Owners of home pools want floor and walls kept clean without brushing by hand or putting electricity in the water. Most already have a circulation pump, a sectional suction hose and a regulator at the skimmer that lets in surplus water. They need a suction pool cleaner: a head at the end of that hose which travels by itself, picks up grit and leaves, and sends them to the pool's filter.

The head must keep moving at the weakest supply below. It must follow the curve from floor to wall, climb a little, come down again, and turn away from walls and steps. The owner lifts it out by the hose or with one wet hand. Grit wears whatever moves in the water's path, so the owner must be able to change those wearing parts without tools. It lives in chlorinated water and strong sun.

| Need | Target or limit |
|---|---|
| Yearly volume | 30,000 |
| Works cost, packed | at most 30 euros |
| Supply at the head | 76 to 110 L/min at 6 to 13 kPa of suction |
| Pool system | 150 to 300 L/min, surplus taken by the existing regulator |
| Hose cuff to fit | 38.1 mm bore, 30 mm deep |
| Size ready for use, without hose | at most 700 × 450 × 500 mm (length, width, height) |
| Dry mass | at most 2.0 kg |
| Free passage from suction mouth to hose | a 10 mm ball |
| Haul on the hose connection | 100 N |
| Push on the outermost edge, along the hose's line | 35 N |
| Power | the pump's suction only |

---

**What the water can do**

The weakest supply, 76 L/min at 6 kPa, carries 0.00127 m³/s × 6,000 Pa = 7.6 W. That would drive a small turbine with gears and wheels. But a turbine has to let a 10 mm ball past its blades, and its gears and shaft seals would run in grit and use up much of the 30 euros. A hinged flap that interrupts the flow is simpler, but its hinge also sits in the dirt.

I choose a rubber tube that pinches itself shut. Each time it stops the water, the moving column jerks the head forward. The inner tube alone holds 452 mm² × 150 mm = 0.068 kg of water at 2.8 m/s, or 0.19 N s a pulse, and the hose adds more. An upright tube would spend that on lifting the head. At 45 degrees, 0.71 of it acts along the floor.

**Making the valve beat**

The diaphragm is silicone, with an oval waist of 10.2 × 34 mm. That just passes the 10 mm ball and has an area of 272 mm². The inner tube after it has a 24 mm bore, 452 mm². At 76 L/min the water runs at 4.7 m/s in the waist and 2.8 m/s in the tube. The waist's pressure then lies about 5.2 kPa below the tube's (1,000 × 2.8 × 1.86), before friction; I count on 4.6.

The room round the diaphragm must feel the tube's pressure, so a gap between inner and outer tube joins it to the inner tube's far end. The waist is sucked shut, the flow stops, and the suction in the room opens it again. I estimate that this starts at 55 L/min and repeats 4 to 6 times a second. The gap is 2.7 mm at its mouth and widens to 3.8 mm toward the valve, so grit that enters can't wedge.

**A duct without slack joints**

Throat, valve housing and outer tube form one sealed duct. Screwed flanges would need seals and could work loose under the pulse, so I cement them in tapered sockets. ABS and ASA take the same cement; ASA goes where the sun reaches. A 100 N haul puts 100 / (2π × 19.3 × 16.7) = 0.05 MPa on the smaller joint. A rib of each shell wedges between two flanges of the outer tube and passes the pulse to the body.

**Holding on to floor and wall**

A rigid plate with a skirt would lift off where the floor curves into the wall. A TPU disc bends. It is 400 mm across, inside the 450 limit, with 90 hollow pleats open at the rim. Eighteen runners beneath hold its skin off the floor. Suction over the foot's 96 mm bore holds the head down with at most 43 N at 6 kPa and 94 N at 13 kPa; how much of it reaches the mouth is to be tested.

The head must turn freely on the disc. The disc's 105 mm eye stretches 9 % over the foot's 114 mm sole and runs in a groove with 0.3 mm of play, wetted by the pool. Seven pads, 5.5 mm high, leave about 1,100 mm² of channel under the foot, more than twice the inner tube's area.

**Turning away from walls**

A fixed bumper would drag along the wall. A free wheel rolls. It is PP, 368 mm across, and reaches 396 mm ahead of the disc's axis, where the disc reaches only 200. Its open hub clips onto the tube from the side. The opening is 33 mm and the tube 37, so the hub must spread to come off, and the coupling nut's skirt stops its upper end from spreading. End play of 0.85 mm keeps it from cocking more than about 1.5 degrees.

A 35 N push at the rim gives 35 × 0.18 = 6.3 N m. In the tube's thinnest section below the nut that is 6,300 / 1,700 mm³ = 3.7 MPa. Even tripled by the notch at the shoulder, that is under a third of the 40 MPa or so at which ASA yields.

**Letting the hose untwist**

Suction draws the hose spigot toward the tube with up to 13 kPa × π × 19.75² = 16 N. On a plain acetal face that costs about 0.06 N m of friction (0.2 × 16 × 0.019). A ring of twelve 3.5 mm acetal balls turns more easily, and costs less than a sealed stainless bearing. A haul goes the other way, onto a plain washer: 100 N / 256 mm² = 0.4 MPa. The spigot tapers from 39.5 to 38.5 mm and wedges into the cuff without a clamp.

**Trim in the water**

A foam float high at the rear and a steel slug low in the front lobe turn the head back down a wall, by an estimated 0.2 N m. All the ballast in front would tip it forward, so two of the three slugs lie at the rear of the base. Each is 28 × 25 mm of 316 bar, 0.12 kg, and needs no coating.

**Thirty thousand a year for 30 euros**

At this volume moulds pay, and no moulding is machined. The one thread is round, 46 × 4 and 0.9 mm deep, so it strips off the nut's core without an unscrewing tool. The shells part on the middle plane and pull straight. Wheel, disc, spigot and nut pull straight too. Foot, throat, housing, retainer and outer tube need slides or split cavities. The diaphragm is pressed from silicone on two cores, and the float is foamed in a closed mould. The inner tube is extruded PP, sawn and chamfered; the slugs are sawn. Screws, balls and the O-ring are bought. There are no cables; the owner's hose is the only line.

**Assembly and service**

1. Cement the duct. Join inner tube, diaphragm, ring and retainer into a cassette. Stake the balls into their cage.
2. Lay duct, float and slugs in the left shell, close the right one, and drive five screws from one side.
3. Slide the cassette up the throat until its clips catch. Snap on the foot and stretch the disc over it.
4. Fit the O-ring. Stack bearing, spigot and washer, then screw on the nut. The wheel is packed loose: the owner undoes the nut, clips the wheel on and screws the nut back.

For service the owner peels off disc and foot, pinches two tabs and draws the cassette out. That asks for a foot held by snap lugs. I estimate that its six lugs hold 230 N together, yet peel off one by one at about 40 N.

**Check against the brief**

- Volume: met for the injection mouldings, since 30,000 shots of about a minute take each mould 500 hours a year. The diaphragm's cure, the float's foaming and the assembly are still to be timed.
- Cost: not costed, so the 30 euros aren't shown; pieces, moulds, labour and packing must be priced before release. The moulded thread, acetal balls, sawn ballast and one-sided screws serve it.
- Supply, travel, climbing, return and turning away: to be tested. The valve should beat from 55 L/min, below the 76 available.
- Pool system: to be tested with the existing regulator, which must let in all that exceeds the head's 76 to 110 L/min.
- Cuff: met, 0.4 to 1 mm tight behind the spigot's 3 mm lead.
- Size: met, 596 × 400 × 435 mm.
- Mass: 1.8 kg by estimate, only a tenth below the 2.0 kg limit; to be confirmed by weighing the first pieces.
- Passage from mouth to hose: met with the valve open, about 10 mm at the waist, whose soft wall gives. Getting to the mouth is harder: a stiff piece thicker than 5.5 mm can't pass under the sole, and the disc's rim must first ride over it.
- Haul of 100 N: washer and cement are lightly loaded, at 0.4 MPa where acetal yields near 60, and 0.05 where cemented ASA bears several; the nut's shallow thread, the cuff's grip on the spigot, the foot's lugs and the disc's eye are to be tested.
- Push of 35 N: the tube holds. The wheel is to be tested, above all where the rim lies over the hub's open side.
- Change of wearing parts without tools: met in layout by the cassette; the force to peel off the foot is to be tested.
- Power: met, suction only.
- Lifting with one hand: the shells form a loop handle; its strength with water still in the body is to be tested.
- Sun and chlorine: not shown. Wheel, disc, nut and spigot lie in the sun but aren't ASA, so they need UV-stabilised grades and a weathering test.

Weak spots still open: on dry ground, with its wheel on, the head leans onto the wheel's rim unless the hose holds it; the buyer has yet to be asked whether that will do. The swivel's running gap is its only seal, so it draws in a little clean water; if the valve can't spare it, the spigot needs a lip seal. Strong chlorine attacks acetal, so those pieces need a soak test, and another plastic if they fail it.

design.py (build123d, millimetres) builds the pieces and their assembly, and ends with product, the parts list, where each made piece names the folder of its shop programs. Its other words: bodies: what moves as one, the first standing still; joins: how the copies of a body hold; joints: a tree, each at 0 in the pose drawn; holds_by: the pair that keeps a setting, or hand, or load; order: each copy with the way it comes from, and how far; show: about six seconds of the product at work; comes_out: pulls right out; limbs: a latch, tab or flap that bends as part of its piece; yearly: how many are made in a year; spec: the ratings, loads, sizes and flows of such a product; lead: screwed in along its way. Part 1 of 2:

FILE: design.py
import functools
import math

from build123d import *


# Diaphragm suction cleaner for home pools. The pump draws water through foot, throat, diaphragm, inner tube and
# spigot. The gap between the tubes joins the room round the diaphragm to the end of the inner tube. The diaphragm's
# waist (272 mm2) is much narrower than that tube (452 mm2), so its pressure lies lower, by 4.6 kPa at 76 L/min, and from
# about 55 L/min it snaps shut; the suction in the room then opens it again, 4 to 6 times a second. Each stop of the
# water jerks the head toward the hose (-x). The head takes 76 to 110 L/min at 6 to 13 kPa, which holds it down with 45 to
# 95 N. The hose, and the regulator at the skimmer that lets in the rest of a 150 to 300 L/min system, are left out

# The tube's axis. A station (_S) is measured along it from the disc's axis; u lies across it, toward the handle.
TILT, AXIS_Z = 45, 39
PLAY, SEAT, END_PLAY = 0.3, 0.2, 0.5  # a side on running fits and on seats, and along a stack of pieces
DRAFT = 0.7
SLOPE = math.tan(math.radians(DRAFT))

# Disc
DISC_R, RIM_LEAN = 200, 2
SMOOTH_R, SMOOTH_Z, CROWN = 118, 17, 2
DISC_WALL, DISC_SKIN = 2.4, 1.6
EYE_R, EYE_Z, EYE_WALL = 52.5, 10.3, 4
BEAD_R, DISC_TOP = 62.5, 21.5
VALLEY = [(130, 12.8), (160, 7.2), (DISC_R, DISC_SKIN)]  # radius and height of the skin between the pleats
PLEATS, PLEAT_WALL, PLEAT_FLANK = 90, 1.3, 6
PLEAT = [(115, 16.7, 3.6), (135, 16, 4.2), (165, 13, 4.8), (202, 8.3, 5.4)]  # radius, height and width of the crest
FINS, FIN_PHASE, FIN_FROM, FIN_T, FIN_ROUND = 18, -4, 135, 1.3, 4
# A runner under each sector holds the skin off the floor against the suction, and props the head
RUNNER_T, RUNNER_FROM, RUNNER_TO, RUNNER_RAMP = 2, 63, 135, 20

# Foot
FOOT_R, FOOT_TOP = 60, 29.9
SOLE_R, MOUTH_R, FOOT_BORE_R = 57, 45, 48
PAD_R, PAD_H, PAD_PLACES = 11, 5.5, 8  # the rear place is left open for leaves
LUGS, LUG_ARC, LUG_REACH, KEY_ARC = 6, 30, 1.5, 7
LUG_CATCH = 15  # the slope of a lug's underside, so flat that the disc's suction can't cam it off the flange
MOAT_R, MOAT_W, MOAT_DEPTH, MOAT_ARC = 55.8, 3, 4.5, 340  # the groove behind the lugs, into which they give

# Throat, valve housing and outer tube are cemented into one sealed duct, in tapered sockets
CEMENT_GAP, SOCKET_DEPTH = 0.05, 16
CLOCK_W, CLOCK_H = 4, 3  # two keys in the throat's socket square the housing to it

# Throat
THROAT_WALL, THROAT_Z, THROAT_FLANGE_R = 2.5, 24.4, 51.5
DUCT_ABOVE, DUCT_BELOW, DUCT_WIDE, DUCT_FLAT = 22.3, 34, 35, 12  # its oval bore, from the tube's axis; the retainer's clips lie on its flats
THROAT_BOSS_Y, BRACE_L = 65.5, 20
SLEEVE_H, WINDOW_S, WINDOW_H = 11, -4.5, 4.5  # the diaphragm's seat, and the windows for the retainer's clips

# Valve housing
HOUSING_S, HOUSING_WALL = 28, 2.3
CUP_R, CUP_H, CASE_H = 35, 22, 135  # heights from the mouth to the shoulder and to the end wall
CASE = [(33.5, 29.5, 25, 27), (29.5, 27, 22.5, 25)]  # at shoulder and end wall: half height, half width, corner in u and y
CASE_CORNER = 4
RIB_S, RIB_PITCH, RIB_T = 72, 14.8, 2.7
RIB_DS = [85, 90, 92, 91, 87, 79]
NECK_R, NECK_H = 21.8, 19
GUIDES, GUIDE_T, FUNNEL_L, FUNNEL_R = 4, 1.6, 24, 32  # ribs that lead the inner tube in and centre it

# Retainer, diaphragm, ring and inner tube are a cassette, which the owner changes without tools: he peels off disc and
# foot, pinches the retainer's two tabs and draws it out through the throat. It slides freely up to the diaphragm's beads,
# which the retainer pushes home
RETAINER_T, RETAINER_R, RETAINER_WALL, RETAINER_H, RETAINER_BEAD = 2.5, 16.3, 2, 12, 0.6
CLIP_W, CLIP_T, CLIP_BARB, TAB_L, TAB_IN, TAB_LIP = 10, 2.4, 0.8, 12, 9, 3

# Diaphragm (45 Shore A) and its ring. Rows of the bore: height, half gap, half width
VALVE_L, VALVE_WALL = 130, 1.8
VALVE_BORE = [(8, 14.5, 14.5), (14, 14.2, 14.3), (22, 13, 14.8), (31, 10.2, 15.7), (41, 7.5, 16.5), (53, 5.9, 17), (66, 5.1, 17), (80, 5.1, 17),
              (90, 6.5, 16.4), (99, 9.8, 14), (107, 11.7, 12.4), (115, 12, 12)]
VALVE_FLANGE_R, VALVE_FLANGE_T, VALVE_INLET_R = 21.5, 3, 19
VALVE_OUTLET_R, VALVE_SEAT_L, VALVE_GRIP, VALVE_BEAD, SEAL_BEAD = 15.5, 18, 0.5, 0.7, 0.6
VALVE_RIBS, VALVE_RIB_PITCH, VALVE_RIB_T = 5, 4.5, 1.8
LIP_ROOT, LIP_TIP, LIP_W, LIP_SHUT = 31, 84, 18, 5.3  # the part of each flat wall that folds in, and its angle
RING_Z, RING_H, RING_T, RING_SQUEEZE = 118, 6, 1.8, 0.45

# Inner tube. The gap round it is 2.7 wide at its end and widens to 3.8 toward the valve, so grit can't wedge in it
INNER_D, INNER_WALL, INNER_L, INNER_CHAMFER = 26, 1, 150, 0.4

# Outer tube
TUBE_R = 18.5
STOP_S, STOP_R, STOP_T = 329, 23.5, 3
TUBE_BORE_R, CORE_SLOPE, BELL_R = 16.8, 0.0095, 18.5  # the bore narrows from both ends to the end of the inner tube
TUBE_FOOT_R, TUBE_GUIDE_L = 19.3, 30
YOKE_S, YOKE_R, YOKE_T, YOKE_GAP = 188, 24, 2.2, 1.96  # two flanges, between which a rib of each shell wedges
SHOULDER_S, SHOULDER_R, SHOULDER_LAND, NUT_CORD = 388.5, 24, 1.2, 1.5  # it stops the nut, and its O-ring seals and locks it

# Tube and nut have a moulded round thread, 46 x 4, shallow enough to strip off the nut's core
THREAD_D, PITCH, RIDGE_R, THREAD_DEPTH, THREAD_PLAY = 46, 4, 1.2, 0.9, 0.1

# Swivel
NUT_S, NUT_R, BAND_R, BAND_H = 385, 26, 26.5, 6
FLUTES, FLUTE_R, FLUTE_DEPTH, FLUTE_Z = 16, 3, 1.1, 7
# The spigot wedges into the 38.1 mm (1.5 inch) cuff of a sectional pool hose: 0.4 to 1 tight over the cuff's 30 mm
SPIGOT_D, SPIGOT_TIP_D, SPIGOT_LEAD, SPIGOT_END_S = 39.5, 38.5, 3, 463
RACE_S, NUT_LIP_T, WASHER_T = 404.5, 3, 2
BALLS, BALL_D, BALL_CIRCLE_R = 12, 3.5, 19.3
CAGE_W, CAGE_T, CAGE_PEGS = 5.2, 1.4, 3
PEG_D, PEG_HOLE_D, PEG_HEAD_D, PEG_HEAD_H = 1.8, 2, 2.9, 0.6
SPIGOT_FLANGE_R, SPIGOT_FLANGE_T, PILOT_R, PILOT_L, SPIGOT_WALL = 21.9, 3, 16.5, 25, 2
GATE_FLAT = 0.6  # on the rims of flange, washer and cage rings: the gate's stub stands on it, clear of the nut's bore

# Deflector wheel, packed loose and here fitted. Its open hub clips over the tube. The nut's skirt then closes round the
# hub's top, and stop collar and shoulder leave it just under 1 of end play, so a load on the rim cocks it by 1.5 degrees and no further
WHEEL_R, WHEEL_S, RIM_H, RIM_W, RIM_WALL = 184, 360, 16, 8, 2
WEB_T, WEB_H, HUB_WEB_H = 2.6, 14, 22  # the inner ring and the spokes inside it are deeper
WHEEL_RINGS = [82, 134]
SPOKES, SPOKE_SWEEP = 12, 20
HUB_SPOKES = [90, 135, 180, 225, 270]  # the wide cell between the last and the first lets the tube's end through
HUB_WALL, HUB_GAP, GUSSET_R = 4.7, 33, 40
HUB_PLAY = 1  # between the hub's top and the shoulder's rim

# Shells. Rows of dome and collar: station, u below, u above, half width, fullness
WALL = 2.5
BASE_Z, DOME_R, DOME_CENTRE = 30, 75, -5
DOME = [(DOME_CENTRE + DOME_R * math.sin(a), DOME_CENTRE - DOME_R * math.cos(a), DOME_CENTRE + DOME_R * math.cos(a), DOME_R * math.cos(a), 2)
        for a in map(math.radians, range(-56, 25, 10))]
DOME += [(37, -67, 58.5, 62.3, 2), (47, -59.3, 52, 54.6, 2), (56, -50.5, 44.5, 45.6, 2), (63.5, -41, 35.5, 36, 2.1), (68, -30, 25, 26, 2.2), (69.5, -19, 14, 15, 2.2)]
COLLAR = [(157, -22, 22, 20, 3), (157.6, -30, 30, 27.5, 3), (160.5, -34.5, 34.5, 31.5, 2.9), (166, -36.5, 36.5, 33.5, 2.8), (176, -37, 37, 34.5, 2.6),
          (190, -37, 37, 34.5, 2.4), (205, -36, 36, 34, 2.2), (219, -35, 35, 33.5, 2.1), (230, -33.5, 33.5, 32.5, 2), (237, -30.5, 30.5, 30, 2),
          (240.5, -24, 24, 24, 2), (241.3, -16, 16, 16, 2)]
# Rows of hump and handle: x and z at the opening, x and z at the back, half width, fullness at the opening and at the back
HANDLE = [(0, 36, 60, 36, 22, 2), (-4, 53, 78, 50, 31, 2), (-2, 72, 91, 70, 35, 2), (7, 94, 100, 94, 34.5, 1.9, 2), (20, 116, 103, 118, 32.5, 1.8, 2),
          (26, 135, 101, 143, 30, 1.8, 2.1), (24, 151, 89, 166, 27, 1.8, 2.4), (15, 164, 67, 185, 24, 1.9, 2.6), (4, 172, 42, 197, 22, 2, 2.7),
          (-8, 176, 18, 205.5, 20.5, 2.2, 2.7), (-17, 182, -2, 211.5, 19.5, 2.3, 2.7), (-27, 186.5, -19, 215.5, 19, 2.4, 2.7), (-38, 187.5, -35, 218, 19, 2.4, 2.6),
          (-51, 185, -50, 219.5, 19, 2.4, 2.6), (-64, 188, -65, 220, 19.5, 2.4, 2.6), (-77, 185, -80, 220, 20.5, 2.4), (-90, 177, -96, 219.5, 22.5, 2.4),
          (-105, 171, -113, 217.5, 24, 2.3), (-121, 169, -130, 213, 24, 2.2), (-137, 172, -144, 206, 21, 2.2)]
# Rows of the lobe: u, first station, last station, half width, fullness at each
LOBE = [(-16, 170, 212, 20, 2.4), (-30, 168, 213, 22, 2.4), (-44, 164, 213, 25, 2.6, 2.3), (-57, 161, 216, 28, 2.8, 2.2), (-69, 159, 225, 30, 3, 2.1),
        (-80, 159, 233, 30.5, 3, 2.1), (-91, 163, 235, 30, 3, 2.1), (-101, 170, 230, 27.5, 2.8, 2.1), (-108, 179, 222, 22.5, 2.6, 2.1),
        (-112.5, 189, 212, 14, 2.3, 2.1), (-114, 196, 205, 6, 2)]
HUMP_BLEND, HANDLE_BLEND, LOBE_BLEND, BASE_ROUND = 26, 12, 6, 2.5
SLOT_Z, SLOT_PITCH, SLOT_W = 45, 7.4, 3
SLOTS = [[(-58, -14), (12, 55.5)], [(-49, -11), (9, 48.5)], [(-39.5, 41.5)], [(-29.5, 34.5)], [(-19.5, 27.5)]]  # from x to x, row by row
VENTS, VENT_R = [(94, 145), (-143.5, 224)], 2.3
SCALLOPS = [(8.5, 32.9), (-14.5, 32.2)]  # the two hollows along each side of the collar: u, and y of the floor
SCALLOP_S, SCALLOP_L, SCALLOP_R, SCALLOP_RISE = 188, 130, 8, 2.5
DIMPLE_R, DIMPLE_DEPTH = 4, 0.6  # over the three short bosses of the left shell
SHELL_SCREWS = [(45, 74, 14), (40.5, 177, 19), (-94.5, 194.5, 19), (-166, 131, 22)]  # x, z, depth of the pilot hole
BASE_SCREW = (-1, 46)
SCREW_D, SCREW_L, SCREW_HEAD_D, SCREW_HEAD_H = 3.5, 13, 6.6, 2.9  # thread-forming, 3 diameters deep in the bosses
WELL_R, BOSS_R, BOSS_WALL, PILOT_D, CLEAR_D = 3.8, 3.5, 1.8, 2.7, 3.9  # wells and their bosses
LIP_H, SHELL_RIB_T = 1.8, 1.3
THRUST_RIB_T, STAYS_U, STAY_L = 1.6, (-16, 0, 16), 24  # the rib that grips the outer tube, and its stays

# The float and the weight in the lobe turn the head back down a wall with 0.2 N m. Two more weights, low in the rear of
# the base, offset the tube: in water the head bears on its disc's runners with only 0.07 N m, and lands flat. Dry, it
# stands as it is packed; with the wheel on it leans onto the wheel's rim unless the hose holds it, as its kind do
FLOAT = [(57, 85, 61, 85, 1.5, 2), (48, 85.7, 70, 85.7, 8, 2), (39, 89, 80, 89, 15, 2), (32, 95, 88, 95, 20, 2), (28.5, 104, 93, 105, 23, 2),
         (29, 115, 95, 117, 24, 2), (31, 126, 94, 130, 23, 2), (33, 137, 90, 143, 21, 2), (34, 147, 83, 154, 18, 2), (37, 155, 73, 162, 13.5, 2),
         (42, 161, 63, 165.5, 8, 2), (50, 164.5, 54, 165.5, 1.5, 2)]
FLOAT_RIBS = [((30, 96), (104, 96)), ((22, 149), (94, 161))]
WEIGHT_R, WEIGHT_L = 14, 25
WEIGHTS = [(-198, 122, 1), (52, SLOT_Z + SLOT_PITCH / 2, 2)]  # x, z, and how many lie end to end
CRADLES = [(-42, 24, 0, -38, 30), (-22, 35, 6, -17, 21)]  # from each weight's axis: ends of the level rib; x and ends of the upright one

# Stations that follow from the sizes
FLOOR_S = HOUSING_S - THROAT_WALL
VALVE_S = FLOOR_S - VALVE_FLANGE_T
INNER_S = VALVE_S + VALVE_L - VALVE_SEAT_L
NECK_FLOOR, NECK_TOP = CASE_H + HOUSING_WALL, CASE_H + NECK_H
TUBE_S = HOUSING_S + NECK_FLOOR
TUBE_L, TUBE_WAIST_Z = RACE_S - TUBE_S, INNER_S + INNER_L - TUBE_S
SOCKET_R = CUP_R + HOUSING_WALL + CEMENT_GAP
RING_GROOVE, SQUEEZED = 1.35 * NUT_CORD, 0.8 * NUT_CORD  # width and depth of the O-ring's groove
THREAD_S = SHOULDER_S + RING_GROOVE + 2 * SHOULDER_LAND
HUB_LOW, HUB_HIGH = STOP_S + STOP_T - WHEEL_S, SHOULDER_S - HUB_PLAY - WHEEL_S
SKIRT_R = THREAD_D / 2 + SQUEEZED
SPIGOT_S = RACE_S + BALL_D
WASHER_S = SPIGOT_S + SPIGOT_FLANGE_T
NUT_H = WASHER_S + WASHER_T + END_PLAY + NUT_LIP_T - NUT_S


def on_tube(s, u=0.0):
    """x and z of a station, u off the tube's axis."""
    cos, sin = math.cos(math.radians(TILT)), math.sin(math.radians(TILT))
    return u * sin - s * cos, AXIS_Z + s * sin + u * cos


def station(s):
    """The place of a piece on the tube: its z runs toward the hose, its x toward the handle."""
    return Pos(0, 0, AXIS_Z) * Rot(0, TILT - 90, 0) * Pos(0, 0, s)


def crosswise(x, y, z):
    """A plane whose normal points to +y."""
    return Plane((x, y, z), x_dir=(1, 0, 0), z_dir=(0, 1, 0))


def oval(a, b, half, *fullness):
    """The section from a to b in the middle plane, half wide to each side. Its seams lie on the -y side."""
    points = []
    for k in range(2, 18):
        along, side = math.sin(k * math.pi / 8), -math.cos(k * math.pi / 8)
        power = fullness[-1 if along > 0 else 0]
        reach = (abs(along) ** power + abs(side) ** power) ** (-1 / power)
        points.append((a + b) / 2 + (b - a) * (reach * along / 2) + Vector(0, half * reach * side, 0))
    start, end = [(points[k + 1] - points[k - 1]) * (math.pi / 16 / math.sin(math.pi / 8)) for k in (0, 12)]
    return Wire([Edge.make_spline(points[:13], [start, end], parameters=list(range(13)), scale=False),
                 Edge.make_spline(points[12:] + points[:1], [end * 4, start * 4], parameters=[k / 4 for k in range(5)], scale=False)])


def form(rows, inset=0.0):
    """A smooth solid through rows (x, z, x, z, half width, fullness), its surface moved in by inset."""
    rails = [[Vector(row[k], 0, row[k + 1]) for row in rows] for k in (0, 2)]
    sections = []
    for k, row in enumerate(rows):
        before, after = max(k - 1, 0), min(k + 1, len(rows) - 1)
        ends = []
        for rail, other in (rails, rails[::-1]):
            normal = (rail[after] - rail[before]).cross(Vector(0, 1, 0)).normalized()
            inward = math.copysign(1, normal.dot(other[before] + other[after] - rail[before] - rail[after]))
            ends.append(rail[k] + normal * inset * inward)
        run = sum((rail[after] - rail[before] for rail in rails), Vector()).length / 2
        sections.append(oval(*ends, row[4] - inset * run / math.hypot(run, rows[after][4] - rows[before][4]), *row[5:]))
    return Solid.make_loft(sections)


def blend(first, second, radius):
    """Two solids as one, with a fillet along the line where they meet."""
    both = first.fuse(second).solid()
    seam = [edge for edge in both.edges() if all(part.shell().distance_to(edge @ 0.4) < 0.01 for part in (first, second))]
    return both.fillet(radius, seam).solid()


def peg(x, z, radius, start, end=80.0):
    """A pin, boss or well along y, which widens from start to end by the draft."""
    low, high = sorted((start, end))
    radii = [radius + SLOPE * abs(y - start) for y in (low, high)]
    return Solid.make_cone(*radii, high - low, crosswise(x, low, z))


def blade(a, b, width, start, end=80.0):
    """A round-ended rib or slot from a to b (x, z), which stands along y and widens from start to end by the draft."""
    a, b = Vector(a[0], 0, a[1]), Vector(b[0], 0, b[1])
    ends = []
    for y in (start, end):
        with BuildSketch(Plane((a + b) / 2 + Vector(0, y, 0), x_dir=b - a, z_dir=(0, 1, 0))) as end_face:
            SlotCenterToCenter((b - a).length, width + 2 * SLOPE * abs(y - start))
        ends.append(end_face.sketch.face().outer_wire())
    return Solid.make_loft(ends, ruled=True)


# ---------------------------------------------------------------- disc and foot

def pleat(rows, inset):
    """One arch of the pleats along +x, from below the skin up to its crest."""
    with BuildPart() as arch:
        for radius, height, width in rows:
            top, half = height - inset, width / 2 - inset
            with BuildSketch(Plane.YZ.offset(radius)):
                with BuildLine():
                    flank = Vector(math.tan(math.radians(PLEAT_FLANK)), -1)
                    crest = TangentArc((half, top - half), (-half, top - half), tangent=-flank)
                    foot = crest @ 0 + flank * min(top - half + 1, 10)
                    Polyline(crest @ 0, foot, (-foot.X, foot.Y), crest @ 1)
                make_face()
        loft()
    return arch.part


SECTOR = 360 / FINS
PLEAT_PLACES = [Rot(0, 0, (k + 0.5) * 360 / PLEATS) for k in range(PLEATS // FINS)]


@functools.cache
def disc_stock():
    """All that lies under the disc's upper face, in one sector with its fin."""
    with BuildPart() as fin:
        with BuildSketch(Plane.XZ) as side:
            tip = DISC_R - RIM_LEAN
            Polygon((FIN_FROM, PLEAT[1][1] - 0.5), (tip + 1, PLEAT[-1][1] - 0.4), (tip, DISC_TOP + 0.3), align=None)
            fillet(side.vertices().sort_by(Axis.Y)[-1], FIN_ROUND)
        extrude(amount=FIN_T, both=True)
        with BuildSketch(Plane.YZ):
            Polygon((-FIN_T * 0.75, 0), (FIN_T * 0.75, 0), (FIN_T / 2, DISC_TOP), (-FIN_T / 2, DISC_TOP), align=None)
        extrude(amount=DISC_R, mode=Mode.INTERSECT)
    with BuildPart() as stock:
        with BuildSketch(Plane.XZ):
            with BuildLine():
                valley = Spline((SMOOTH_R, SMOOTH_Z), *VALLEY, (DISC_R + 4, DISC_SKIN - 0.3))
                Polyline(valley @ 1, (DISC_R + 4, -2), (0, -2), (0, DISC_TOP), (BEAD_R - 1, DISC_TOP), (BEAD_R, DISC_TOP - 1),
                         (BEAD_R + 0.5, SMOOTH_Z + CROWN), valley @ 0)
            make_face()
        revolve(axis=Axis.Z, revolution_arc=SECTOR)
        with Locations(*PLEAT_PLACES):
            add(pleat(PLEAT, 0))
        Cone(DISC_R, DISC_R - RIM_LEAN, 2 * DISC_TOP, align=(Align.CENTER, Align.CENTER, Align.MIN), mode=Mode.INTERSECT)
        with Locations(Rot(0, 0, SECTOR / 2)):
            add(fin.part)
    return stock.part


@functools.cache
def disc_hollow():
    """The eye, the room under the disc and the channels under its pleats, less the runner, in the same sector."""
    with BuildPart() as runner:
        with BuildSketch(Plane.XZ):
            root, end = EYE_R + EYE_WALL, RUNNER_TO + RUNNER_RAMP
            Polygon((root - 1, EYE_Z + 0.5), (SOLE_R + 1, EYE_Z + 0.5), (RUNNER_FROM, PLAY), (RUNNER_TO, PLAY), (end, VALLEY[0][1]), (end, DISC_TOP), (root - 1, DISC_TOP), align=None)
        extrude(amount=RUNNER_T, both=True)
        with BuildSketch(Plane.YZ):
            thin = RUNNER_T / 2 - SLOPE * DISC_TOP
            Polygon((-thin, 0), (thin, 0), (RUNNER_T / 2, DISC_TOP), (-RUNNER_T / 2, DISC_TOP), align=None)
        extrude(amount=DISC_R, mode=Mode.INTERSECT)
    with BuildPart() as hollow:
        with BuildSketch(Plane.XZ):
            with BuildLine():
                under = Spline((SMOOTH_R - 1, SMOOTH_Z - DISC_WALL), *[(r - 0.3, z - DISC_SKIN) for r, z in VALLEY[:-1]], (DISC_R - 2, 0.2))
                Polyline(under @ 1, (DISC_R - 1.5, -3), (0, -3), (0, DISC_TOP + 1), (EYE_R, DISC_TOP + 1), (EYE_R + 0.2, EYE_Z),
                         (EYE_R + EYE_WALL, EYE_Z), (EYE_R + EYE_WALL + 0.5, SMOOTH_Z + CROWN - DISC_WALL), under @ 0)
            make_face()
        revolve(axis=Axis.Z, revolution_arc=SECTOR)
        with Locations(*PLEAT_PLACES):
            add(pleat([(SMOOTH_R + 2, *PLEAT[0][1:]), *PLEAT[1:]], PLEAT_WALL))
        with Locations(Rot(0, 0, (SECTOR - 360 / PLEATS) / 2)):  # between two pleats
            add(runner.part, mode=Mode.SUBTRACT)
    return hollow.part


def all_round(sector):
    """A sector of the disc, repeated round its axis as one solid."""
    sides = [face for face in sector.faces().filter_by(GeomType.PLANE) if abs(face.normal_at().Z) + abs(face.normal_at().dot(face.center())) < 1e-4]
    return Solid(Shell([Rot(0, 0, FIN_PHASE + (k - 0.5) * SECTOR) * face for face in sector.faces() - sides for k in range(FINS)]))


def make_disc():
    with BuildPart() as sector:
        add(disc_stock())
        add(disc_hollow(), mode=Mode.SUBTRACT)
    with BuildPart() as disc:
        add(all_round(sector.part))
    return disc.part


def make_foot():
    groove_r, sole_top, brim, flange_top = EYE_R - PLAY, EYE_Z - PLAY, DISC_TOP + PLAY, THROAT_Z + THROAT_WALL
    with BuildPart() as lug:  # the lugs ride over the throat's flange on their lead-in and hook behind it; a thumb in the mouth peels them off one by one
        with BuildSketch(Plane.XZ):
            tip, back, rise = THROAT_FLANGE_R - LUG_REACH, THROAT_FLANGE_R + 1, math.tan(math.radians(LUG_CATCH))
            Polygon((tip, flange_top + LUG_REACH * rise), (back, flange_top - rise), (back, FOOT_TOP), (tip + 1, FOOT_TOP), (tip, flange_top + LUG_REACH), align=None)
        revolve(axis=Axis.Z, revolution_arc=LUG_ARC)
    with BuildPart() as key:  # under one lug; it keeps the open place at the rear
        with BuildSketch(Plane.XZ):
            Polygon((tip, THROAT_Z - 1), (back, THROAT_Z - 1), (back, flange_top + LUG_REACH), (tip, flange_top + LUG_REACH), align=None)
        revolve(axis=Axis.Z, revolution_arc=KEY_ARC)
    with BuildPart() as moat:
        with BuildSketch(Plane.XZ), Locations((MOAT_R, FOOT_TOP)):
            Trapezoid(MOAT_W, MOAT_DEPTH, 86, rotation=180, align=(Align.CENTER, Align.MIN))
        revolve(axis=Axis.Z, revolution_arc=MOAT_ARC)
    with BuildPart() as foot:
        with BuildSketch(Plane.XZ):
            Polygon((MOUTH_R + 1, PAD_H), (SOLE_R - 1.5, PAD_H), (SOLE_R, sole_top - 1.5), (SOLE_R, sole_top - 0.4), (groove_r, sole_top),
                    (groove_r, brim), (FOOT_R, brim + 0.6), (FOOT_R, FOOT_TOP - 1), (FOOT_R - 1, FOOT_TOP), (THROAT_FLANGE_R + 0.2, FOOT_TOP),
                    (THROAT_FLANGE_R, THROAT_Z), (FOOT_BORE_R + 0.3, THROAT_Z), (FOOT_BORE_R, sole_top + 0.5), (MOUTH_R, sole_top - 1.5), align=None)
        revolve(axis=Axis.Z)
        with PolarLocations(0, LUGS, 180 / LUGS - LUG_ARC / 2):
            add(lug.part)
        with Locations(Rot(0, 0, 90 - KEY_ARC / 2)):
            add(key.part)
        with Locations(Rot(0, 0, 180 - MOAT_ARC / 2)):
            add(moat.part, mode=Mode.SUBTRACT)
        with BuildSketch(Plane.XY.offset(PAD_H)):  # wear pads; water and dirt pass between them
            with PolarLocations(SOLE_R + 1, PAD_PLACES - 1, 360 / PAD_PLACES, 360 - 360 / PAD_PLACES):
                Circle(PAD_R)
            Circle(SOLE_R - 2, mode=Mode.INTERSECT)
        extrude(amount=-PAD_H, taper=10)
    return foot.part


def duct(grow, end):
    """The throat's oval bore, grown all round, from under the floor up to a station."""
    with BuildPart() as bore:
        for s in (-2 * AXIS_Z, end):
            with BuildSketch(Plane.XY.offset(s)):
                more = grow + SLOPE * (end - s)
                with BuildLine():
                    above, below = [EllipticalCenterArc((way * DUCT_FLAT / 2, 0), DUCT_WIDE + more, half - DUCT_FLAT / 2 + more, start_angle=90 + 90 * way, arc_size=180, rotation=90)
                                    for half, way in ((DUCT_ABOVE, 1), (DUCT_BELOW, -1))]
                    Line(above @ 1, below @ 0)
                    Line(below @ 1, above @ 0)
                make_face()
        loft(ruled=True)
    return bore.part


def make_throat():
    """It leads from the level foot to the diaphragm's seat in the floor of its socket, and is built along the tube."""
    level, mouth, outer_r = station(0).inverse(), HOUSING_S + SOCKET_DEPTH, SOCKET_R + THROAT_WALL
    seat_r, seat_end = VALVE_INLET_R + 0.1, FLOOR_S + SLEEVE_H
    with BuildPart() as flange:
        with BuildSketch(Plane.XZ):
            Polygon((0, THROAT_Z), (THROAT_FLANGE_R - 1, THROAT_Z), (THROAT_FLANGE_R, THROAT_Z + 1), (THROAT_FLANGE_R, THROAT_Z + THROAT_WALL),
                    (DUCT_ABOVE, THROAT_Z + THROAT_WALL + 1), (0, THROAT_Z + THROAT_WALL + 1), align=None)
        revolve(axis=Axis.Z)
        with Locations((0, THROAT_FLANGE_R, THROAT_Z)):  # notch for the foot's key
            Box(THROAT_FLANGE_R * math.radians(KEY_ARC) + 2 * PLAY, 2 * (LUG_REACH + PLAY), 4 * THROAT_WALL, mode=Mode.SUBTRACT)
    boss, pilot = peg(*BASE_SCREW, BOSS_R, THROAT_BOSS_Y, DUCT_ABOVE), peg(*BASE_SCREW, PILOT_D / 2 - 0.25, DUCT_WIDE + 2)
    with BuildPart() as brace:  # it stiffens each boss along the tube
        for y, length, thick in ((DUCT_WIDE - 1, BRACE_L, THROAT_WALL + 0.2), (THROAT_BOSS_Y - 6, BOSS_R / 2, THROAT_WALL - 0.5)):
            with BuildSketch(crosswise(BASE_SCREW[0], y, BASE_SCREW[1])):
                Rectangle(length, thick, rotation=TILT, align=(Align.MAX, Align.CENTER))
        loft(ruled=True)
    with BuildPart() as throat:
        add(duct(THROAT_WALL, HOUSING_S - 1))
        split(bisect_by=Plane(level * Pos(0, 0, THROAT_Z + 1)))
        add([level * part for part in (flange.part, boss, boss.mirror(Plane.XZ), brace.part, brace.part.mirror(Plane.XZ))])
        with BuildSketch(Plane.XZ):  # floor, with the diaphragm's seat and the housing's socket
            Polygon((0, FLOOR_S - 1), (DUCT_ABOVE, FLOOR_S - 1), (outer_r, FLOOR_S + 0.3), (outer_r, mouth), (SOCKET_R + 0.6, mouth), (SOCKET_R, mouth - 0.8),
                    (SOCKET_R - SLOPE * SOCKET_DEPTH, HOUSING_S), (seat_r + THROAT_WALL, HOUSING_S), (seat_r + THROAT_WALL - 0.2, seat_end), (0, seat_end), align=None)
        revolve(axis=Axis.Z)
        with Locations((0, 0, HOUSING_S)), PolarLocations(CUP_R + THROAT_WALL / 2 + 0.5, 2, 90):
            Box(THROAT_WALL, CLOCK_W - 2 * SEAT, 2 * (CLOCK_H - PLAY) - 0.8)
        add([duct(0, FLOOR_S), level * pilot, level * pilot.mirror(Plane.XZ)], mode=Mode.SUBTRACT)
        with BuildSketch(Plane.XZ):  # the seat, with its lead-in
            Polygon((0, FLOOR_S), (seat_r + 0.8, FLOOR_S), (seat_r + 0.1, FLOOR_S + 1.5), (seat_r, seat_end), (0, seat_end), align=None)
        revolve(axis=Axis.Z, mode=Mode.SUBTRACT)
        with Locations((0, 0, WINDOW_S + WINDOW_H / 2)):
            Box(CLIP_W + 2 * PLAY, 2 * (DUCT_WIDE + THROAT_WALL + 1), WINDOW_H, mode=Mode.SUBTRACT)
    return throat.part


# ---------------------------------------------------------------- valve

def case(low, high, grow=0.0):
    """The housing's cushion-shaped case between two heights above its mouth, grown all round."""
    with BuildPart() as solid:
        for z in (low, high):
            share = (z - CUP_H) / (CASE_H - CUP_H)
            u, y, corner_u, corner_y = [a + (b - a) * share + grow for a, b in zip(*CASE)]
            with BuildSketch(Plane.XY.offset(z)) as section:
                with BuildLine():
                    for way in (1, -1):
                        ThreePointArc((way * corner_u, -corner_y), (way * u, 0), (way * corner_u, corner_y))
                        ThreePointArc((-corner_u, way * corner_y), (0, way * y), (corner_u, way * corner_y))
                make_face()
                fillet(section.vertices(), CASE_CORNER + grow)
        loft(ruled=True)
    return solid.part


def guide(*profile):
    """A rib along the tube from its side view (radius, height). It thins toward its lower end."""
    low, high = min(z for _, z in profile), max(z for _, z in profile)
    thin = GUIDE_T / 2 - SLOPE * (high - low)
    with BuildPart() as rib:
        with BuildSketch(Plane.XZ):
            Polygon(*profile, align=None)
        extrude(amount=GUIDE_T, both=True)
        with BuildSketch(Plane.YZ):
            Polygon((-thin, low), (thin, low), (GUIDE_T / 2, high), (-GUIDE_T / 2, high), align=None)
        extrude(amount=FUNNEL_R, mode=Mode.INTERSECT)
    return rib.part


def make_valve_housing():
    cup_r, socket_r, guide_r = CUP_R + HOUSING_WALL, TUBE_FOOT_R + CEMENT_GAP, INNER_D / 2 + SEAT
    tip_r = cup_r - SLOPE * SOCKET_DEPTH
    funnel = guide((FUNNEL_R, CASE_H - FUNNEL_L), (FUNNEL_R, CASE_H + 1), (TUBE_BORE_R + 1, CASE_H + 1), (TUBE_BORE_R + 1, NECK_FLOOR), (guide_r, NECK_FLOOR),
                   (guide_r + 0.1, CASE_H - 1))
    with BuildPart() as housing:
        with BuildSketch(Plane.XZ):
            Polygon((0, 0), (tip_r - 0.5, 0), (tip_r, 0.5), (cup_r, SOCKET_DEPTH - 0.3), (cup_r, CUP_H + HOUSING_WALL - 0.4),
                    (NECK_R + 0.3, CUP_H + HOUSING_WALL + 0.4), (NECK_R + 0.3, NECK_FLOOR), (NECK_R, NECK_TOP), (0, NECK_TOP), align=None)
        revolve(axis=Axis.Z)
        add(case(CUP_H, NECK_FLOOR))
        for k, d in enumerate(RIB_DS):  # they stiffen the case against the suction, and thin toward its sides for draft
            with BuildPart(mode=Mode.ADD):
                z = RIB_S - HOUSING_S + k * RIB_PITCH
                with BuildSketch(Plane.YZ):
                    edge = RIB_T / 2 - SLOPE * d
                    Polygon((-d, z - edge), (0, z - RIB_T / 2), (d, z - edge), (d, z + edge), (0, z + RIB_T / 2), (-d, z + edge), align=None)
                extrude(amount=d, both=True)
                with Locations((0, 0, z)):
                    Cylinder(d / 2, 2 * RIB_T, mode=Mode.INTERSECT)
        add(case(CUP_H - 1, CASE_H, -HOUSING_WALL), mode=Mode.SUBTRACT)
        with BuildSketch(Plane.XZ):  # cup, passage, and socket for the outer tube
            Polygon((0, 0), (CUP_R + 0.25, 0), (CUP_R, CUP_H), (TUBE_BORE_R, CUP_H), (TUBE_BORE_R, NECK_FLOOR), (socket_r - SLOPE * (NECK_TOP - NECK_FLOOR), NECK_FLOOR),
                    (socket_r, NECK_TOP - 0.6), (socket_r + 0.5, NECK_TOP), (0, NECK_TOP), align=None)
        revolve(axis=Axis.Z, mode=Mode.SUBTRACT)
        with PolarLocations(0, GUIDES, 45):
            add(funnel)
        Box(CLOCK_W, 3 * CUP_R, 2 * CLOCK_H, mode=Mode.SUBTRACT)
    return housing.part


def make_inlet_retainer():
    """Its tube backs the diaphragm's beads. Its two clips cover the windows in which they catch, and end in tabs for finger and thumb."""
    r, bore_r, back = RETAINER_R, RETAINER_R - RETAINER_WALL, DUCT_WIDE - SEAT
    wall, catch = DUCT_WIDE + SLOPE * (FLOOR_S - WINDOW_S), WINDOW_S + 0.2 - VALVE_S
    barb, knee, end = wall + CLIP_BARB, catch - 1.5, catch - TAB_L
    with BuildPart() as clip:
        with BuildSketch(Plane.YZ):
            Polygon((r, 0.3 - RETAINER_T), (back - CLIP_T - 1.5, 0.3 - RETAINER_T), (back - CLIP_T, -RETAINER_T - 1.2), (wall - SEAT - CLIP_T, knee + 1),
                    (back - TAB_IN - CLIP_T, knee - 4), (back - TAB_IN - CLIP_T, end), (back - TAB_IN + TAB_LIP, end), (back - TAB_IN + TAB_LIP, end + 1.8),
                    (back - TAB_IN, end + 1.8), (back - TAB_IN, knee - 5.2), (wall - SEAT, knee), (wall - SEAT, catch), (barb, catch), (barb, catch + 0.8),
                    (wall - SEAT, catch + WINDOW_H - 0.4), (back, -1.5), (back - 1.2, -0.1), (r, -0.1), align=None)
        extrude(amount=CLIP_W / 2, both=True, taper=DRAFT)
    with BuildPart() as retainer:
        add([clip.part, clip.part.mirror(Plane.XZ)])
        with BuildSketch(Plane.XZ):
            Polygon((0, -RETAINER_T - 0.3), (r, -RETAINER_T - 0.3), (VALVE_FLANGE_R, -RETAINER_T), (VALVE_FLANGE_R, -0.2), (r, 0), (r, RETAINER_H - 2.5),
                    (r + RETAINER_BEAD, RETAINER_H - 2.4), (r - 0.4, RETAINER_H), (0, RETAINER_H), align=None)
        revolve(axis=Axis.Z)
        with BuildSketch(Plane.XZ):
            Polygon((0, -RETAINER_T - 0.3), (r, -RETAINER_T - 0.3), (bore_r + 0.7, -1.3), (bore_r + 0.15, 1), (bore_r, RETAINER_H), (0, RETAINER_H), align=None)
        revolve(axis=Axis.Z, mode=Mode.SUBTRACT)
    return retainer.part


def valve_rows(rows):
    return [(-gap, z, gap, z, half, 2) for z, gap, half in rows]


@functools.cache
def diaphragm_bore():
    seat, r = VALVE_L - VALVE_SEAT_L, INNER_D / 2 - VALVE_GRIP
    with BuildPart() as bore:
        add(form(valve_rows(VALVE_BORE)))
        with BuildSketch(Plane.XZ):  # seats of the retainer, with a groove for its bead, and of the inner tube
            groove_r = RETAINER_R + RETAINER_BEAD
            Polygon((0, -1), (RETAINER_R, -1), (RETAINER_R, RETAINER_H - 2.6), (groove_r, RETAINER_H - 2.5), (groove_r, RETAINER_H - 1.8), (RETAINER_R, RETAINER_H),
                    (0, RETAINER_H), align=None)
            Polygon((0, seat), (r, seat), (r, VALVE_L - 1.5), (r + 0.8, VALVE_L), (r + 0.8, VALVE_L + 1), (0, VALVE_L + 1), align=None)
        revolve(axis=Axis.Z)
    return bore.part


@functools.cache
def diaphragm_stock():
    r, out, sleeve_end, collar = VALVE_INLET_R, VALVE_OUTLET_R, VALVE_FLANGE_T + SLEEVE_H, VALVE_L - VALVE_SEAT_L - 2
    with BuildPart() as stock:
        add(form(valve_rows(VALVE_BORE[1:]), -VALVE_WALL))
        with BuildSketch(Plane.XZ):  # the inlet's flange and two sealing beads; the outlet's groove for the ring
            beads = [point for z in (7, 11) for point in ((r, z - 1.2), (r + SEAL_BEAD, z), (r, z + 1.2))]
            Polygon((0, 0), (VALVE_FLANGE_R - 0.5, 0), (VALVE_FLANGE_R, 0.5), (VALVE_FLANGE_R, VALVE_FLANGE_T), (r, VALVE_FLANGE_T), *beads, (r, sleeve_end),
                    (r - 2, sleeve_end + 3), (0, sleeve_end + 3), align=None)
            ring_end = RING_Z + RING_H
            Polygon((0, collar), (out, collar), (out, RING_Z - 3), (out + VALVE_BEAD, RING_Z - 2), (out + VALVE_BEAD, RING_Z), (out, RING_Z), (out, ring_end),
                    (out + VALVE_BEAD, ring_end), (out + VALVE_BEAD, ring_end + 1.5), (out, ring_end + 4), (out, VALVE_L), (0, VALVE_L), align=None)
        revolve(axis=Axis.Z)
        for k in range(VALVE_RIBS):  # they keep the walls from folding into the tube
            y = (k - (VALVE_RIBS - 1) / 2) * VALVE_RIB_PITCH
            tall = math.sqrt((out - 0.7) ** 2 - y * y)
            with BuildSketch(Plane.XZ.offset(y)):
                Polygon((-5, LIP_TIP), (5, LIP_TIP), (tall, collar - 12), (tall, collar + 1), (-tall, collar + 1), (-tall, collar - 12), align=None)
            extrude(amount=VALVE_RIB_T / 2, both=True)
    return stock.part


def make_diaphragm():
    with BuildPart() as diaphragm:
        add(diaphragm_stock())
        add(diaphragm_bore(), mode=Mode.SUBTRACT)
    return diaphragm.part


def make_diaphragm_ring():
    r = VALVE_OUTLET_R - RING_SQUEEZE  # it squeezes the diaphragm onto the tube
    with BuildPart() as ring:
        with BuildSketch(Plane.XZ):
            Polygon((r + 0.5, 0), (r + RING_T + 0.1, 0), (r + RING_T, RING_H), (r, RING_H), (r + 0.1, 0.8), align=None)
        revolve(axis=Axis.Z)
    return ring.part


def make_inner_tube():
    r, bore_r = INNER_D / 2, INNER_D / 2 - INNER_WALL
    with BuildPart() as tube:
        with BuildSketch(Plane.XZ):
            Polygon((bore_r, 0), (r - INNER_CHAMFER, 0), (r, INNER_CHAMFER), (r, INNER_L - INNER_CHAMFER), (r - INNER_CHAMFER, INNER_L), (bore_r, INNER_L), align=None)
        revolve(axis=Axis.Z)
    return tube.part


# ---------------------------------------------------------------- tube, wheel and swivel

def thread(radius, start):
    """Four turns of a round right-hand ridge, whose centre begins on the +x side at a height."""
    with BuildPart() as turn:
        with BuildLine():
            Helix(PITCH, PITCH, radius)
        with BuildSketch(Plane.XZ), Locations((radius, 0)):
            Circle(RIDGE_R)
        sweep(is_frenet=True)
    return [Pos(0, 0, start + k * PITCH) * turn.part for k in range(4)]


def make_outer_tube():
    """Its end is the lower race of the thrust bearing. Four ribs in its bore centre the inner tube's end, and four lugs stop it."""
    stop, yoke, shoulder, start = STOP_S - TUBE_S, YOKE_S - TUBE_S, SHOULDER_S - TUBE_S, THREAD_S - TUBE_S
    crest_r, waist, socket = THREAD_D / 2, TUBE_WAIST_Z, NECK_TOP - NECK_FLOOR
    root_r, waist_r, guide_r, tip_r = crest_r - THREAD_DEPTH - THREAD_PLAY, TUBE_BORE_R - CORE_SLOPE * waist, INNER_D / 2 + SEAT, TUBE_FOOT_R - SLOPE * socket
    groove, near, far = shoulder + SHOULDER_LAND, YOKE_GAP / 2, YOKE_GAP / 2 + YOKE_T
    with BuildPart() as ridge:  # it runs out at both ends
        add(thread(crest_r - RIDGE_R, start - PITCH / 2))
        with BuildSketch(Plane.XZ):
            Polygon((0, start + 0.3), (root_r - 0.2, start + 0.3), (crest_r + 0.2, start + 1.3), (crest_r + 0.2, TUBE_L - 1.8), (root_r - 0.2, TUBE_L - 0.6), (0, TUBE_L - 0.6), align=None)
        revolve(axis=Axis.Z, mode=Mode.INTERSECT)
    with BuildPart() as lug:
        with BuildSketch(Plane.XY.offset(waist)), Locations((TUBE_BORE_R, 0)):
            Rectangle(TUBE_BORE_R - INNER_D / 2 + INNER_WALL, GUIDE_T, align=(Align.MAX, Align.CENTER))
        with BuildSketch(Plane.XY.offset(waist + TUBE_GUIDE_L / 3)), Locations((TUBE_BORE_R, 0)):
            Rectangle(0.5, GUIDE_T - 0.4, align=(Align.MAX, Align.CENTER))
        loft(ruled=True)
    rib = guide((TUBE_BORE_R, waist - TUBE_GUIDE_L), (TUBE_BORE_R, waist), (guide_r, waist), (guide_r + 0.1, waist - TUBE_GUIDE_L / 4))
    with BuildPart() as tube:
        with BuildSketch(Plane.XZ):
            Polygon((TUBE_BORE_R, 0), (tip_r - 0.5, 0), (tip_r, 0.5), (TUBE_FOOT_R, socket), (TUBE_FOOT_R, yoke - far - 0.2), (YOKE_R, yoke - far), (YOKE_R, yoke - near - 0.2),
                    (TUBE_R, yoke - near), (TUBE_R, yoke + near), (YOKE_R, yoke + near + 0.2), (YOKE_R, yoke + far), (TUBE_R, yoke + far + 0.2),
                    (TUBE_R, stop - 0.3), (STOP_R - 0.6, stop), (STOP_R, stop + 0.6), (STOP_R, stop + STOP_T - 0.8), (STOP_R - 0.6, stop + STOP_T - 0.2), (TUBE_R, stop + STOP_T),
                    (TUBE_R, shoulder - 0.2), (SHOULDER_R, shoulder), (SHOULDER_R, groove), (crest_r, groove), (crest_r, groove + RING_GROOVE),
                    (SHOULDER_R, groove + RING_GROOVE), (SHOULDER_R, start), (root_r, start), (root_r, TUBE_L - 0.4), (root_r - 0.4, TUBE_L), (BELL_R, TUBE_L),
                    (BELL_R - 0.15, groove + RING_GROOVE), (waist_r + CORE_SLOPE * (shoulder - waist), shoulder), (waist_r, waist), align=None)
        revolve(axis=Axis.Z)
        add(ridge.part)
        with PolarLocations(0, GUIDES, 45):
            add([rib, lug.part])
    return tube.part


def polar(radius, angle):
    return radius * math.cos(math.radians(angle)), radius * math.sin(math.radians(angle))


def spoke(inner, outer):
    """A swept web between two rings, thinner below."""
    thin = WEB_T / 2 - SLOPE * WEB_H
    with BuildPart() as web:
        with BuildLine() as path:
            ThreePointArc((inner - 1, 0), polar((inner + outer) / 2, SPOKE_SWEEP * 0.3), polar(outer + 1, SPOKE_SWEEP))
        with BuildSketch(Plane(path.line @ 0, x_dir=Vector(0, 0, 1).cross(path.line % 0), z_dir=path.line % 0)):
            Polygon((-thin, RIM_H - WEB_H), (thin, RIM_H - WEB_H), (WEB_T / 2, RIM_H), (-WEB_T / 2, RIM_H), align=None)
        sweep()
        with BuildSketch():
            Circle(outer)
            Circle(inner, mode=Mode.SUBTRACT)
        extrude(amount=RIM_H + 1, mode=Mode.INTERSECT)
    return web.part


def hub_gap():
    """The hub's open side. It is narrowest at the lower end, where the nut doesn't hold it."""
    with BuildPart() as gap:
        with BuildSketch(Plane.YZ):
            narrow, wide = HUB_GAP / 2, HUB_GAP / 2 + SLOPE * (HUB_HIGH - HUB_LOW)
            Polygon((-narrow, HUB_LOW), (narrow, HUB_LOW), (wide, HUB_HIGH), (-wide, HUB_HIGH), align=None)
        extrude(amount=GUSSET_R)
    return gap.part


def make_deflector_wheel():
    bore_r, low, high = TUBE_R + PLAY, HUB_LOW, HUB_HIGH
    hub_r, web_z, lean, rim_r = bore_r + HUB_WALL, RIM_H - HUB_WEB_H + 0.5, SLOPE * RIM_H, WHEEL_R - RIM_W
    with BuildPart() as gusset:
        with BuildSketch(Plane.XZ):
            Polygon((bore_r + 1, low + 2), (hub_r + 1, low + 2), (GUSSET_R, web_z), (WHEEL_RINGS[0], web_z), (WHEEL_RINGS[0], RIM_H), (bore_r + 1, RIM_H), align=None)
        extrude(amount=WEB_T, both=True)
        with BuildSketch(Plane.YZ):
            thin = WEB_T / 2 - SLOPE * (RIM_H - low)
            Polygon((-thin, low), (thin, low), (WEB_T / 2, RIM_H), (-WEB_T / 2, RIM_H), align=None)
        extrude(amount=WHEEL_R, mode=Mode.INTERSECT)
    with BuildPart() as wheel:
        with BuildSketch(Plane.XZ):
            Polygon((bore_r + 0.45, low), (hub_r - 0.45, low), (hub_r, RIM_H), (hub_r - 0.15, high), (bore_r + 0.15, high), (bore_r, RIM_H), align=None)
        revolve(axis=Axis.Z)
        add(hub_gap(), mode=Mode.SUBTRACT)
        with BuildSketch(Plane.XZ):  # the rim is a channel, open below
            Polygon((rim_r + lean, 0), (rim_r + RIM_WALL, 0), (rim_r + RIM_WALL + lean, RIM_H - RIM_WALL), (WHEEL_R - RIM_WALL - lean, RIM_H - RIM_WALL),
                    (WHEEL_R - RIM_WALL, 0), (WHEEL_R - lean, 0), (WHEEL_R, RIM_H), (rim_r, RIM_H), align=None)
            for r, depth in zip(WHEEL_RINGS, (HUB_WEB_H, WEB_H)):
                thin = WEB_T / 2 - SLOPE * depth
                Polygon((r - thin, RIM_H - depth), (r + thin, RIM_H - depth), (r + WEB_T / 2, RIM_H), (r - WEB_T / 2, RIM_H), align=None)
        revolve(axis=Axis.Z)
        with Locations(*[Rot(0, 0, angle) for angle in HUB_SPOKES]):
            add(gusset.part)
        with PolarLocations(0, SPOKES, 180 / SPOKES / 2):
            add(spoke(*WHEEL_RINGS))
        with PolarLocations(0, SPOKES, 180 / SPOKES):
            add(spoke(WHEEL_RINGS[1], rim_r + RIM_WALL / 2))
    return wheel.part


def ball_places():
    """The cage's flat lies between two balls."""
    return PolarLocations(BALL_CIRCLE_R, BALLS, 180 / BALLS)


def peg_places(side):
    """Pegs (1) and holes (-1) take turns in every other gap between the balls."""
    return PolarLocations(BALL_CIRCLE_R, CAGE_PEGS, side * 360 / BALLS)


def make_cage_ring():
    """Two of them, face to face, hold the balls; the pegs of each are staked into the countersinks of the other."""
    up = (Align.CENTER, Align.CENTER, Align.MIN)
    with BuildPart() as ring:
        with BuildSketch():
            Circle(BALL_CIRCLE_R + CAGE_W / 2)
            Circle(BALL_CIRCLE_R - CAGE_W / 2, mode=Mode.SUBTRACT)
            with peg_places(-1):
                Circle(PEG_HOLE_D / 2, mode=Mode.SUBTRACT)
            with Locations((BALL_CIRCLE_R + CAGE_W / 2, 0)):
                Rectangle(2 * GATE_FLAT, SPIGOT_D, mode=Mode.SUBTRACT)
        extrude(amount=-CAGE_T)
        with Locations((0, 0, -CAGE_T)), peg_places(-1):
            Cone(PEG_HEAD_D / 2, PEG_D / 2, PEG_HEAD_H, align=up, mode=Mode.SUBTRACT)
        with peg_places(1):
            Cylinder(PEG_D / 2, CAGE_T, align=up)
        with Locations((0, 0, CAGE_T - PEG_HEAD_H)), peg_places(1):
            Cone(PEG_D / 2, PEG_HEAD_D / 2, PEG_HEAD_H, align=up)
        with ball_places():
            Sphere(BALL_D / 2 + 0.15, mode=Mode.SUBTRACT)
    return ring.part


def make_hose_spigot():
    """Its pilot runs in the outer tube's bore, and takes the hose's bending."""
    tip, r, tip_r = SPIGOT_END_S - SPIGOT_S, SPIGOT_D / 2, SPIGOT_TIP_D / 2
    pilot_r = PILOT_R - CORE_SLOPE * PILOT_L
    with BuildPart() as spigot:
        with BuildSketch(Plane.XZ):
            Polygon((pilot_r - SPIGOT_WALL + 0.3, -PILOT_L), (pilot_r - 0.5, -PILOT_L), (pilot_r, 0.6 - PILOT_L), (PILOT_R, 0), (SPIGOT_FLANGE_R, 0),
                    (SPIGOT_FLANGE_R - 0.05, SPIGOT_FLANGE_T), (r, SPIGOT_FLANGE_T), (tip_r, tip - SPIGOT_LEAD), (tip_r - 0.7, tip), (tip_r - SPIGOT_WALL + 0.2, tip),
                    (tip_r - SPIGOT_WALL - 0.3, SPIGOT_FLANGE_T + 1), (pilot_r - SPIGOT_WALL + 0.55, 0.8), align=None)
        revolve(axis=Axis.Z)
        with Locations((SPIGOT_FLANGE_R, 0, 0)):
            Box(2 * GATE_FLAT, SPIGOT_D, 4 * SPIGOT_FLANGE_T, mode=Mode.SUBTRACT)
    return spigot.part


def make_thrust_washer():
    with BuildPart() as washer:
        with BuildSketch():
            Circle(SPIGOT_FLANGE_R)
            Circle(SPIGOT_D / 2 + SEAT, mode=Mode.SUBTRACT)
            with Locations((SPIGOT_FLANGE_R, 0)):
                Rectangle(2 * GATE_FLAT, SPIGOT_D, mode=Mode.SUBTRACT)
        extrude(amount=WASHER_T)
    return washer.part

def make_coupling_nut():
    """It is screwed down onto the tube's shoulder, and its skirt reaches on over the wheel's hub."""
    root_r, hole_r, lip = THREAD_D / 2 + THREAD_PLAY, SPIGOT_D / 2 + SEAT, NUT_H - NUT_LIP_T
    room_r, start, end = root_r - THREAD_DEPTH, THREAD_S - NUT_S, RACE_S - NUT_S
    under = math.sqrt((2 * RIDGE_R) ** 2 - (2 * RIDGE_R - THREAD_DEPTH + THREAD_PLAY) ** 2)
    with BuildPart() as ridge:  # it bears under the tube's ridge
        add(thread(room_r + RIDGE_R, start + PITCH / 2 - under))
        with BuildSketch(Plane.XZ):
            Polygon((0, start + 1.5), (room_r - 0.2, start + 1.5), (root_r + 0.4, start + 0.2), (root_r + 0.4, end - 0.6), (room_r - 0.2, end - 1.9), (0, end - 1.9), align=None)
        revolve(axis=Axis.Z, mode=Mode.INTERSECT)
    with BuildPart() as flute:
        with Locations((0, 0, FLUTE_Z + FLUTE_R)):
            Sphere(FLUTE_R)
            Cone(FLUTE_R, FLUTE_R + 0.6, NUT_H, align=(Align.CENTER, Align.CENTER, Align.MIN))
    with BuildPart() as nut:
        with BuildSketch(Plane.XZ) as wall:
            Polygon((SKIRT_R + 0.6, 0), (BAND_R, 0), (BAND_R - 0.1, BAND_H - 0.5), (NUT_R, BAND_H), (NUT_R - 0.8, NUT_H), (hole_r, NUT_H), (hole_r + 0.1, lip),
                    (room_r - 0.1, lip), (room_r, end + 1), (root_r, end), (root_r + 0.13, start), (SKIRT_R - 0.04, start), (SKIRT_R + 0.08, 1), align=None)
            fillet(wall.vertices().group_by(Axis.Y)[-1].sort_by(Axis.X)[-1], 3)
        revolve(axis=Axis.Z)
        add(ridge.part)
        with PolarLocations(NUT_R + FLUTE_R - FLUTE_DEPTH, FLUTES, 180 / FLUTES):
            add(flute.part, mode=Mode.SUBTRACT)
    return nut.part


# ---------------------------------------------------------------- shells, float and weights

@functools.cache
def skin(inset):
    """The body on the +y side, its surface moved in by inset; a room reaches past the seam."""
    dome, collar = [form([(*on_tube(s, a), *on_tube(s, b), half, n) for s, a, b, half, n in rows], inset) for rows in (DOME, COLLAR)]
    lobe = form([(*on_tube(a, u), *on_tube(b, u), *rest) for u, a, b, *rest in LOBE], inset)
    rear, front = blend(dome, form(HANDLE, inset), HUMP_BLEND + inset), blend(collar, lobe, LOBE_BLEND + inset)
    seam = -WALL if inset else 0
    with BuildPart() as body:
        add(blend(rear, front, HANDLE_BLEND + inset))
        with BuildSketch(Plane.YZ):
            Polygon(*[(y, BASE_Z + inset + SLOPE * y) for y in (seam, 100)], (100, 300), (seam, 300), align=None)
        extrude(amount=300, both=True, mode=Mode.INTERSECT)
        if not inset:
            fillet(body.faces().sort_by(Axis.Z)[0].edges().filter_by(GeomType.LINE, reverse=True), BASE_ROUND)
    return body.part


def lip(inset, start, end):
    """A slice of the body along the seam, from y = start to end."""
    return skin(inset).split(Plane.XZ.offset(-start), Keep.BOTTOM).split(Plane.XZ.offset(-end), Keep.TOP)


@functools.cache
def shell_stock(right):
    """All that lies under a shell's outer face, on the +y side. The right shell has the screw wells, the left one the tongue."""
    with BuildPart() as scallop:
        with BuildSketch(Plane.XZ):
            with BuildLine():
                arc = ThreePointArc((SCALLOP_R - SCALLOP_RISE, -SCALLOP_L / 2), (SCALLOP_R, 0), (SCALLOP_R - SCALLOP_RISE, SCALLOP_L / 2))
                Polyline(arc @ 1, (0, SCALLOP_L / 2), (0, -SCALLOP_L / 2), arc @ 0)
            make_face()
        revolve(axis=Axis.Z)
    with BuildPart() as stock:
        add(skin(0))
        add([station(SCALLOP_S) * Pos(u, y + SCALLOP_R) * Rot(0, 0, 90) * scallop.part for u, y in SCALLOPS], mode=Mode.SUBTRACT)
        add([peg(x, z, VENT_R - 0.1, 5) for x, z in VENTS], mode=Mode.SUBTRACT)
        if right:
            add([peg(x, z, WELL_R, WALL) for x, z, _ in SHELL_SCREWS] + [peg(*BASE_SCREW, WELL_R + 0.5, THROAT_BOSS_Y + WALL)], mode=Mode.SUBTRACT)
        else:
            x, z, depth = SHELL_SCREWS[0]  # the long boss in the dome is cored from outside
            add(peg(x, z, WELL_R, depth + WALL), mode=Mode.SUBTRACT)
            for x, z, _ in SHELL_SCREWS[1:]:
                spot, normal = skin(0).find_intersection_points(Axis((x, DOME_R, z), (0, -1, 0)))[0]
                with Locations(spot + normal * (DIMPLE_R - DIMPLE_DEPTH)):
                    Sphere(DIMPLE_R, mode=Mode.SUBTRACT)
            add(lip(WALL / 2 + 0.1, -LIP_H, 0))
    return stock.part


@functools.cache
def shell_ribs():
    """Cradles for the outer tube, the float and the weights."""
    start, flange_top = LIP_H + 0.5, YOKE_GAP / 2 + YOKE_T + END_PLAY
    with BuildPart() as ribs:
        add([blade(on_tube(YOKE_S + 0.3, u), on_tube(YOKE_S + STAY_L, u), SHELL_RIB_T - 0.1, start + 1, 35) for u in STAYS_U])
        add(station(YOKE_S - 1) * Solid.make_cylinder(YOKE_R + PLAY, flange_top + 1), mode=Mode.SUBTRACT)
        add(blade(on_tube(YOKE_S, -34), on_tube(YOKE_S, 34), THRUST_RIB_T, start, 36))
        add([blade(a, b, SHELL_RIB_T, start, 45) for a, b in FLOAT_RIBS])
        add(station(YOKE_S - 5) * Solid.make_cylinder(TUBE_R + SEAT, STAY_L + 10), mode=Mode.SUBTRACT)
        add(form(FLOAT, 0.3), mode=Mode.SUBTRACT)  # the ribs bite into the foam
        for (x, z, count), (left, right, upright, low, high) in zip(WEIGHTS, CRADLES):
            add(blade((x + left, z), (x + right, z), SHELL_RIB_T, WEIGHT_L / 4, 70))
            add(blade((x + upright, z + low), (x + upright, z + high), SHELL_RIB_T, WEIGHT_L / 4 + 1, 60))
            add(peg(x, z, WEIGHT_R + SEAT, count * WEIGHT_L / 2 + PLAY, 0), mode=Mode.SUBTRACT)
    return ribs.part


def tube_hole():
    """Where the outer tube leaves the collar."""
    return station(COLLAR[-1][0] - 10) * Solid.make_cylinder(TUBE_R + SEAT, 10.5)


@functools.cache
def shell_hollow(right):
    """The room in a shell, with its openings and slots, less its ribs and bosses."""
    collar_z = COLLAR[0][0] - HOUSING_S
    with BuildPart() as hollow:
        add(skin(WALL))
        if right:
            add(lip(WALL / 2 - 0.1, -1, LIP_H + 0.2))
        add([station(HOUSING_S) * case(*span, SEAT) for span in ((CUP_H + 6, CUP_H + 22), (collar_z - 3, collar_z + 8))])
        add(tube_hole())
        add(Solid.make_cylinder(THROAT_FLANGE_R, 7, Plane.XY.offset(BASE_Z - 1)))
        for row, slots in enumerate(SLOTS):
            z = SLOT_Z + row * SLOT_PITCH
            add([blade((a + SLOT_W / 2, z), (b - SLOT_W / 2, z), SLOT_W - 0.4, DOME_R + 1, 35) for a, b in slots])
        add(shell_ribs(), mode=Mode.SUBTRACT)
        with BuildPart(mode=Mode.SUBTRACT):
            add(peg(*BASE_SCREW, WELL_R + BOSS_WALL + 0.5, THROAT_BOSS_Y - 4))
            add(peg(*BASE_SCREW, BOSS_R + SEAT, THROAT_BOSS_Y + (0 if right else 5), 0), mode=Mode.SUBTRACT)
            if right:
                add([peg(x, z, WELL_R + BOSS_WALL, -4, 60) for x, z, _ in SHELL_SCREWS])
                add([peg(x, z, CLEAR_D / 2, WALL + 1, -5) for x, z, _ in SHELL_SCREWS], mode=Mode.SUBTRACT)
                add(peg(*BASE_SCREW, CLEAR_D / 2, THROAT_BOSS_Y + WALL + 1, THROAT_BOSS_Y - 1), mode=Mode.SUBTRACT)
            else:
                x, z, depth = SHELL_SCREWS[0]
                add([peg(x, z, WELL_R + BOSS_WALL, depth, 60), peg(x, z, BOSS_R, 0, depth + 1)])
                add([peg(x, z, BOSS_R, 0, 30) for x, z, _ in SHELL_SCREWS[1:]])
                add([peg(x, z, PILOT_D / 2 - 0.1, depth - 0.3, -1) for x, z, depth in SHELL_SCREWS], mode=Mode.SUBTRACT)
    return hollow.part


def make_right_shell():
    with BuildPart() as shell:
        add(shell_stock(True))
        add(shell_hollow(True), mode=Mode.SUBTRACT)
    return shell.part


def make_left_shell():
    with BuildPart() as shell:
        add(shell_stock(False))
        add(shell_hollow(False), mode=Mode.SUBTRACT)
        mirror(about=Plane.XZ, mode=Mode.REPLACE)
    return shell.part


def make_float():
    with BuildPart() as foam:
        add(form(FLOAT))
    return foam.part


def make_weight():
    with BuildPart() as weight:
        Cylinder(WEIGHT_R, WEIGHT_L)
    return weight.part
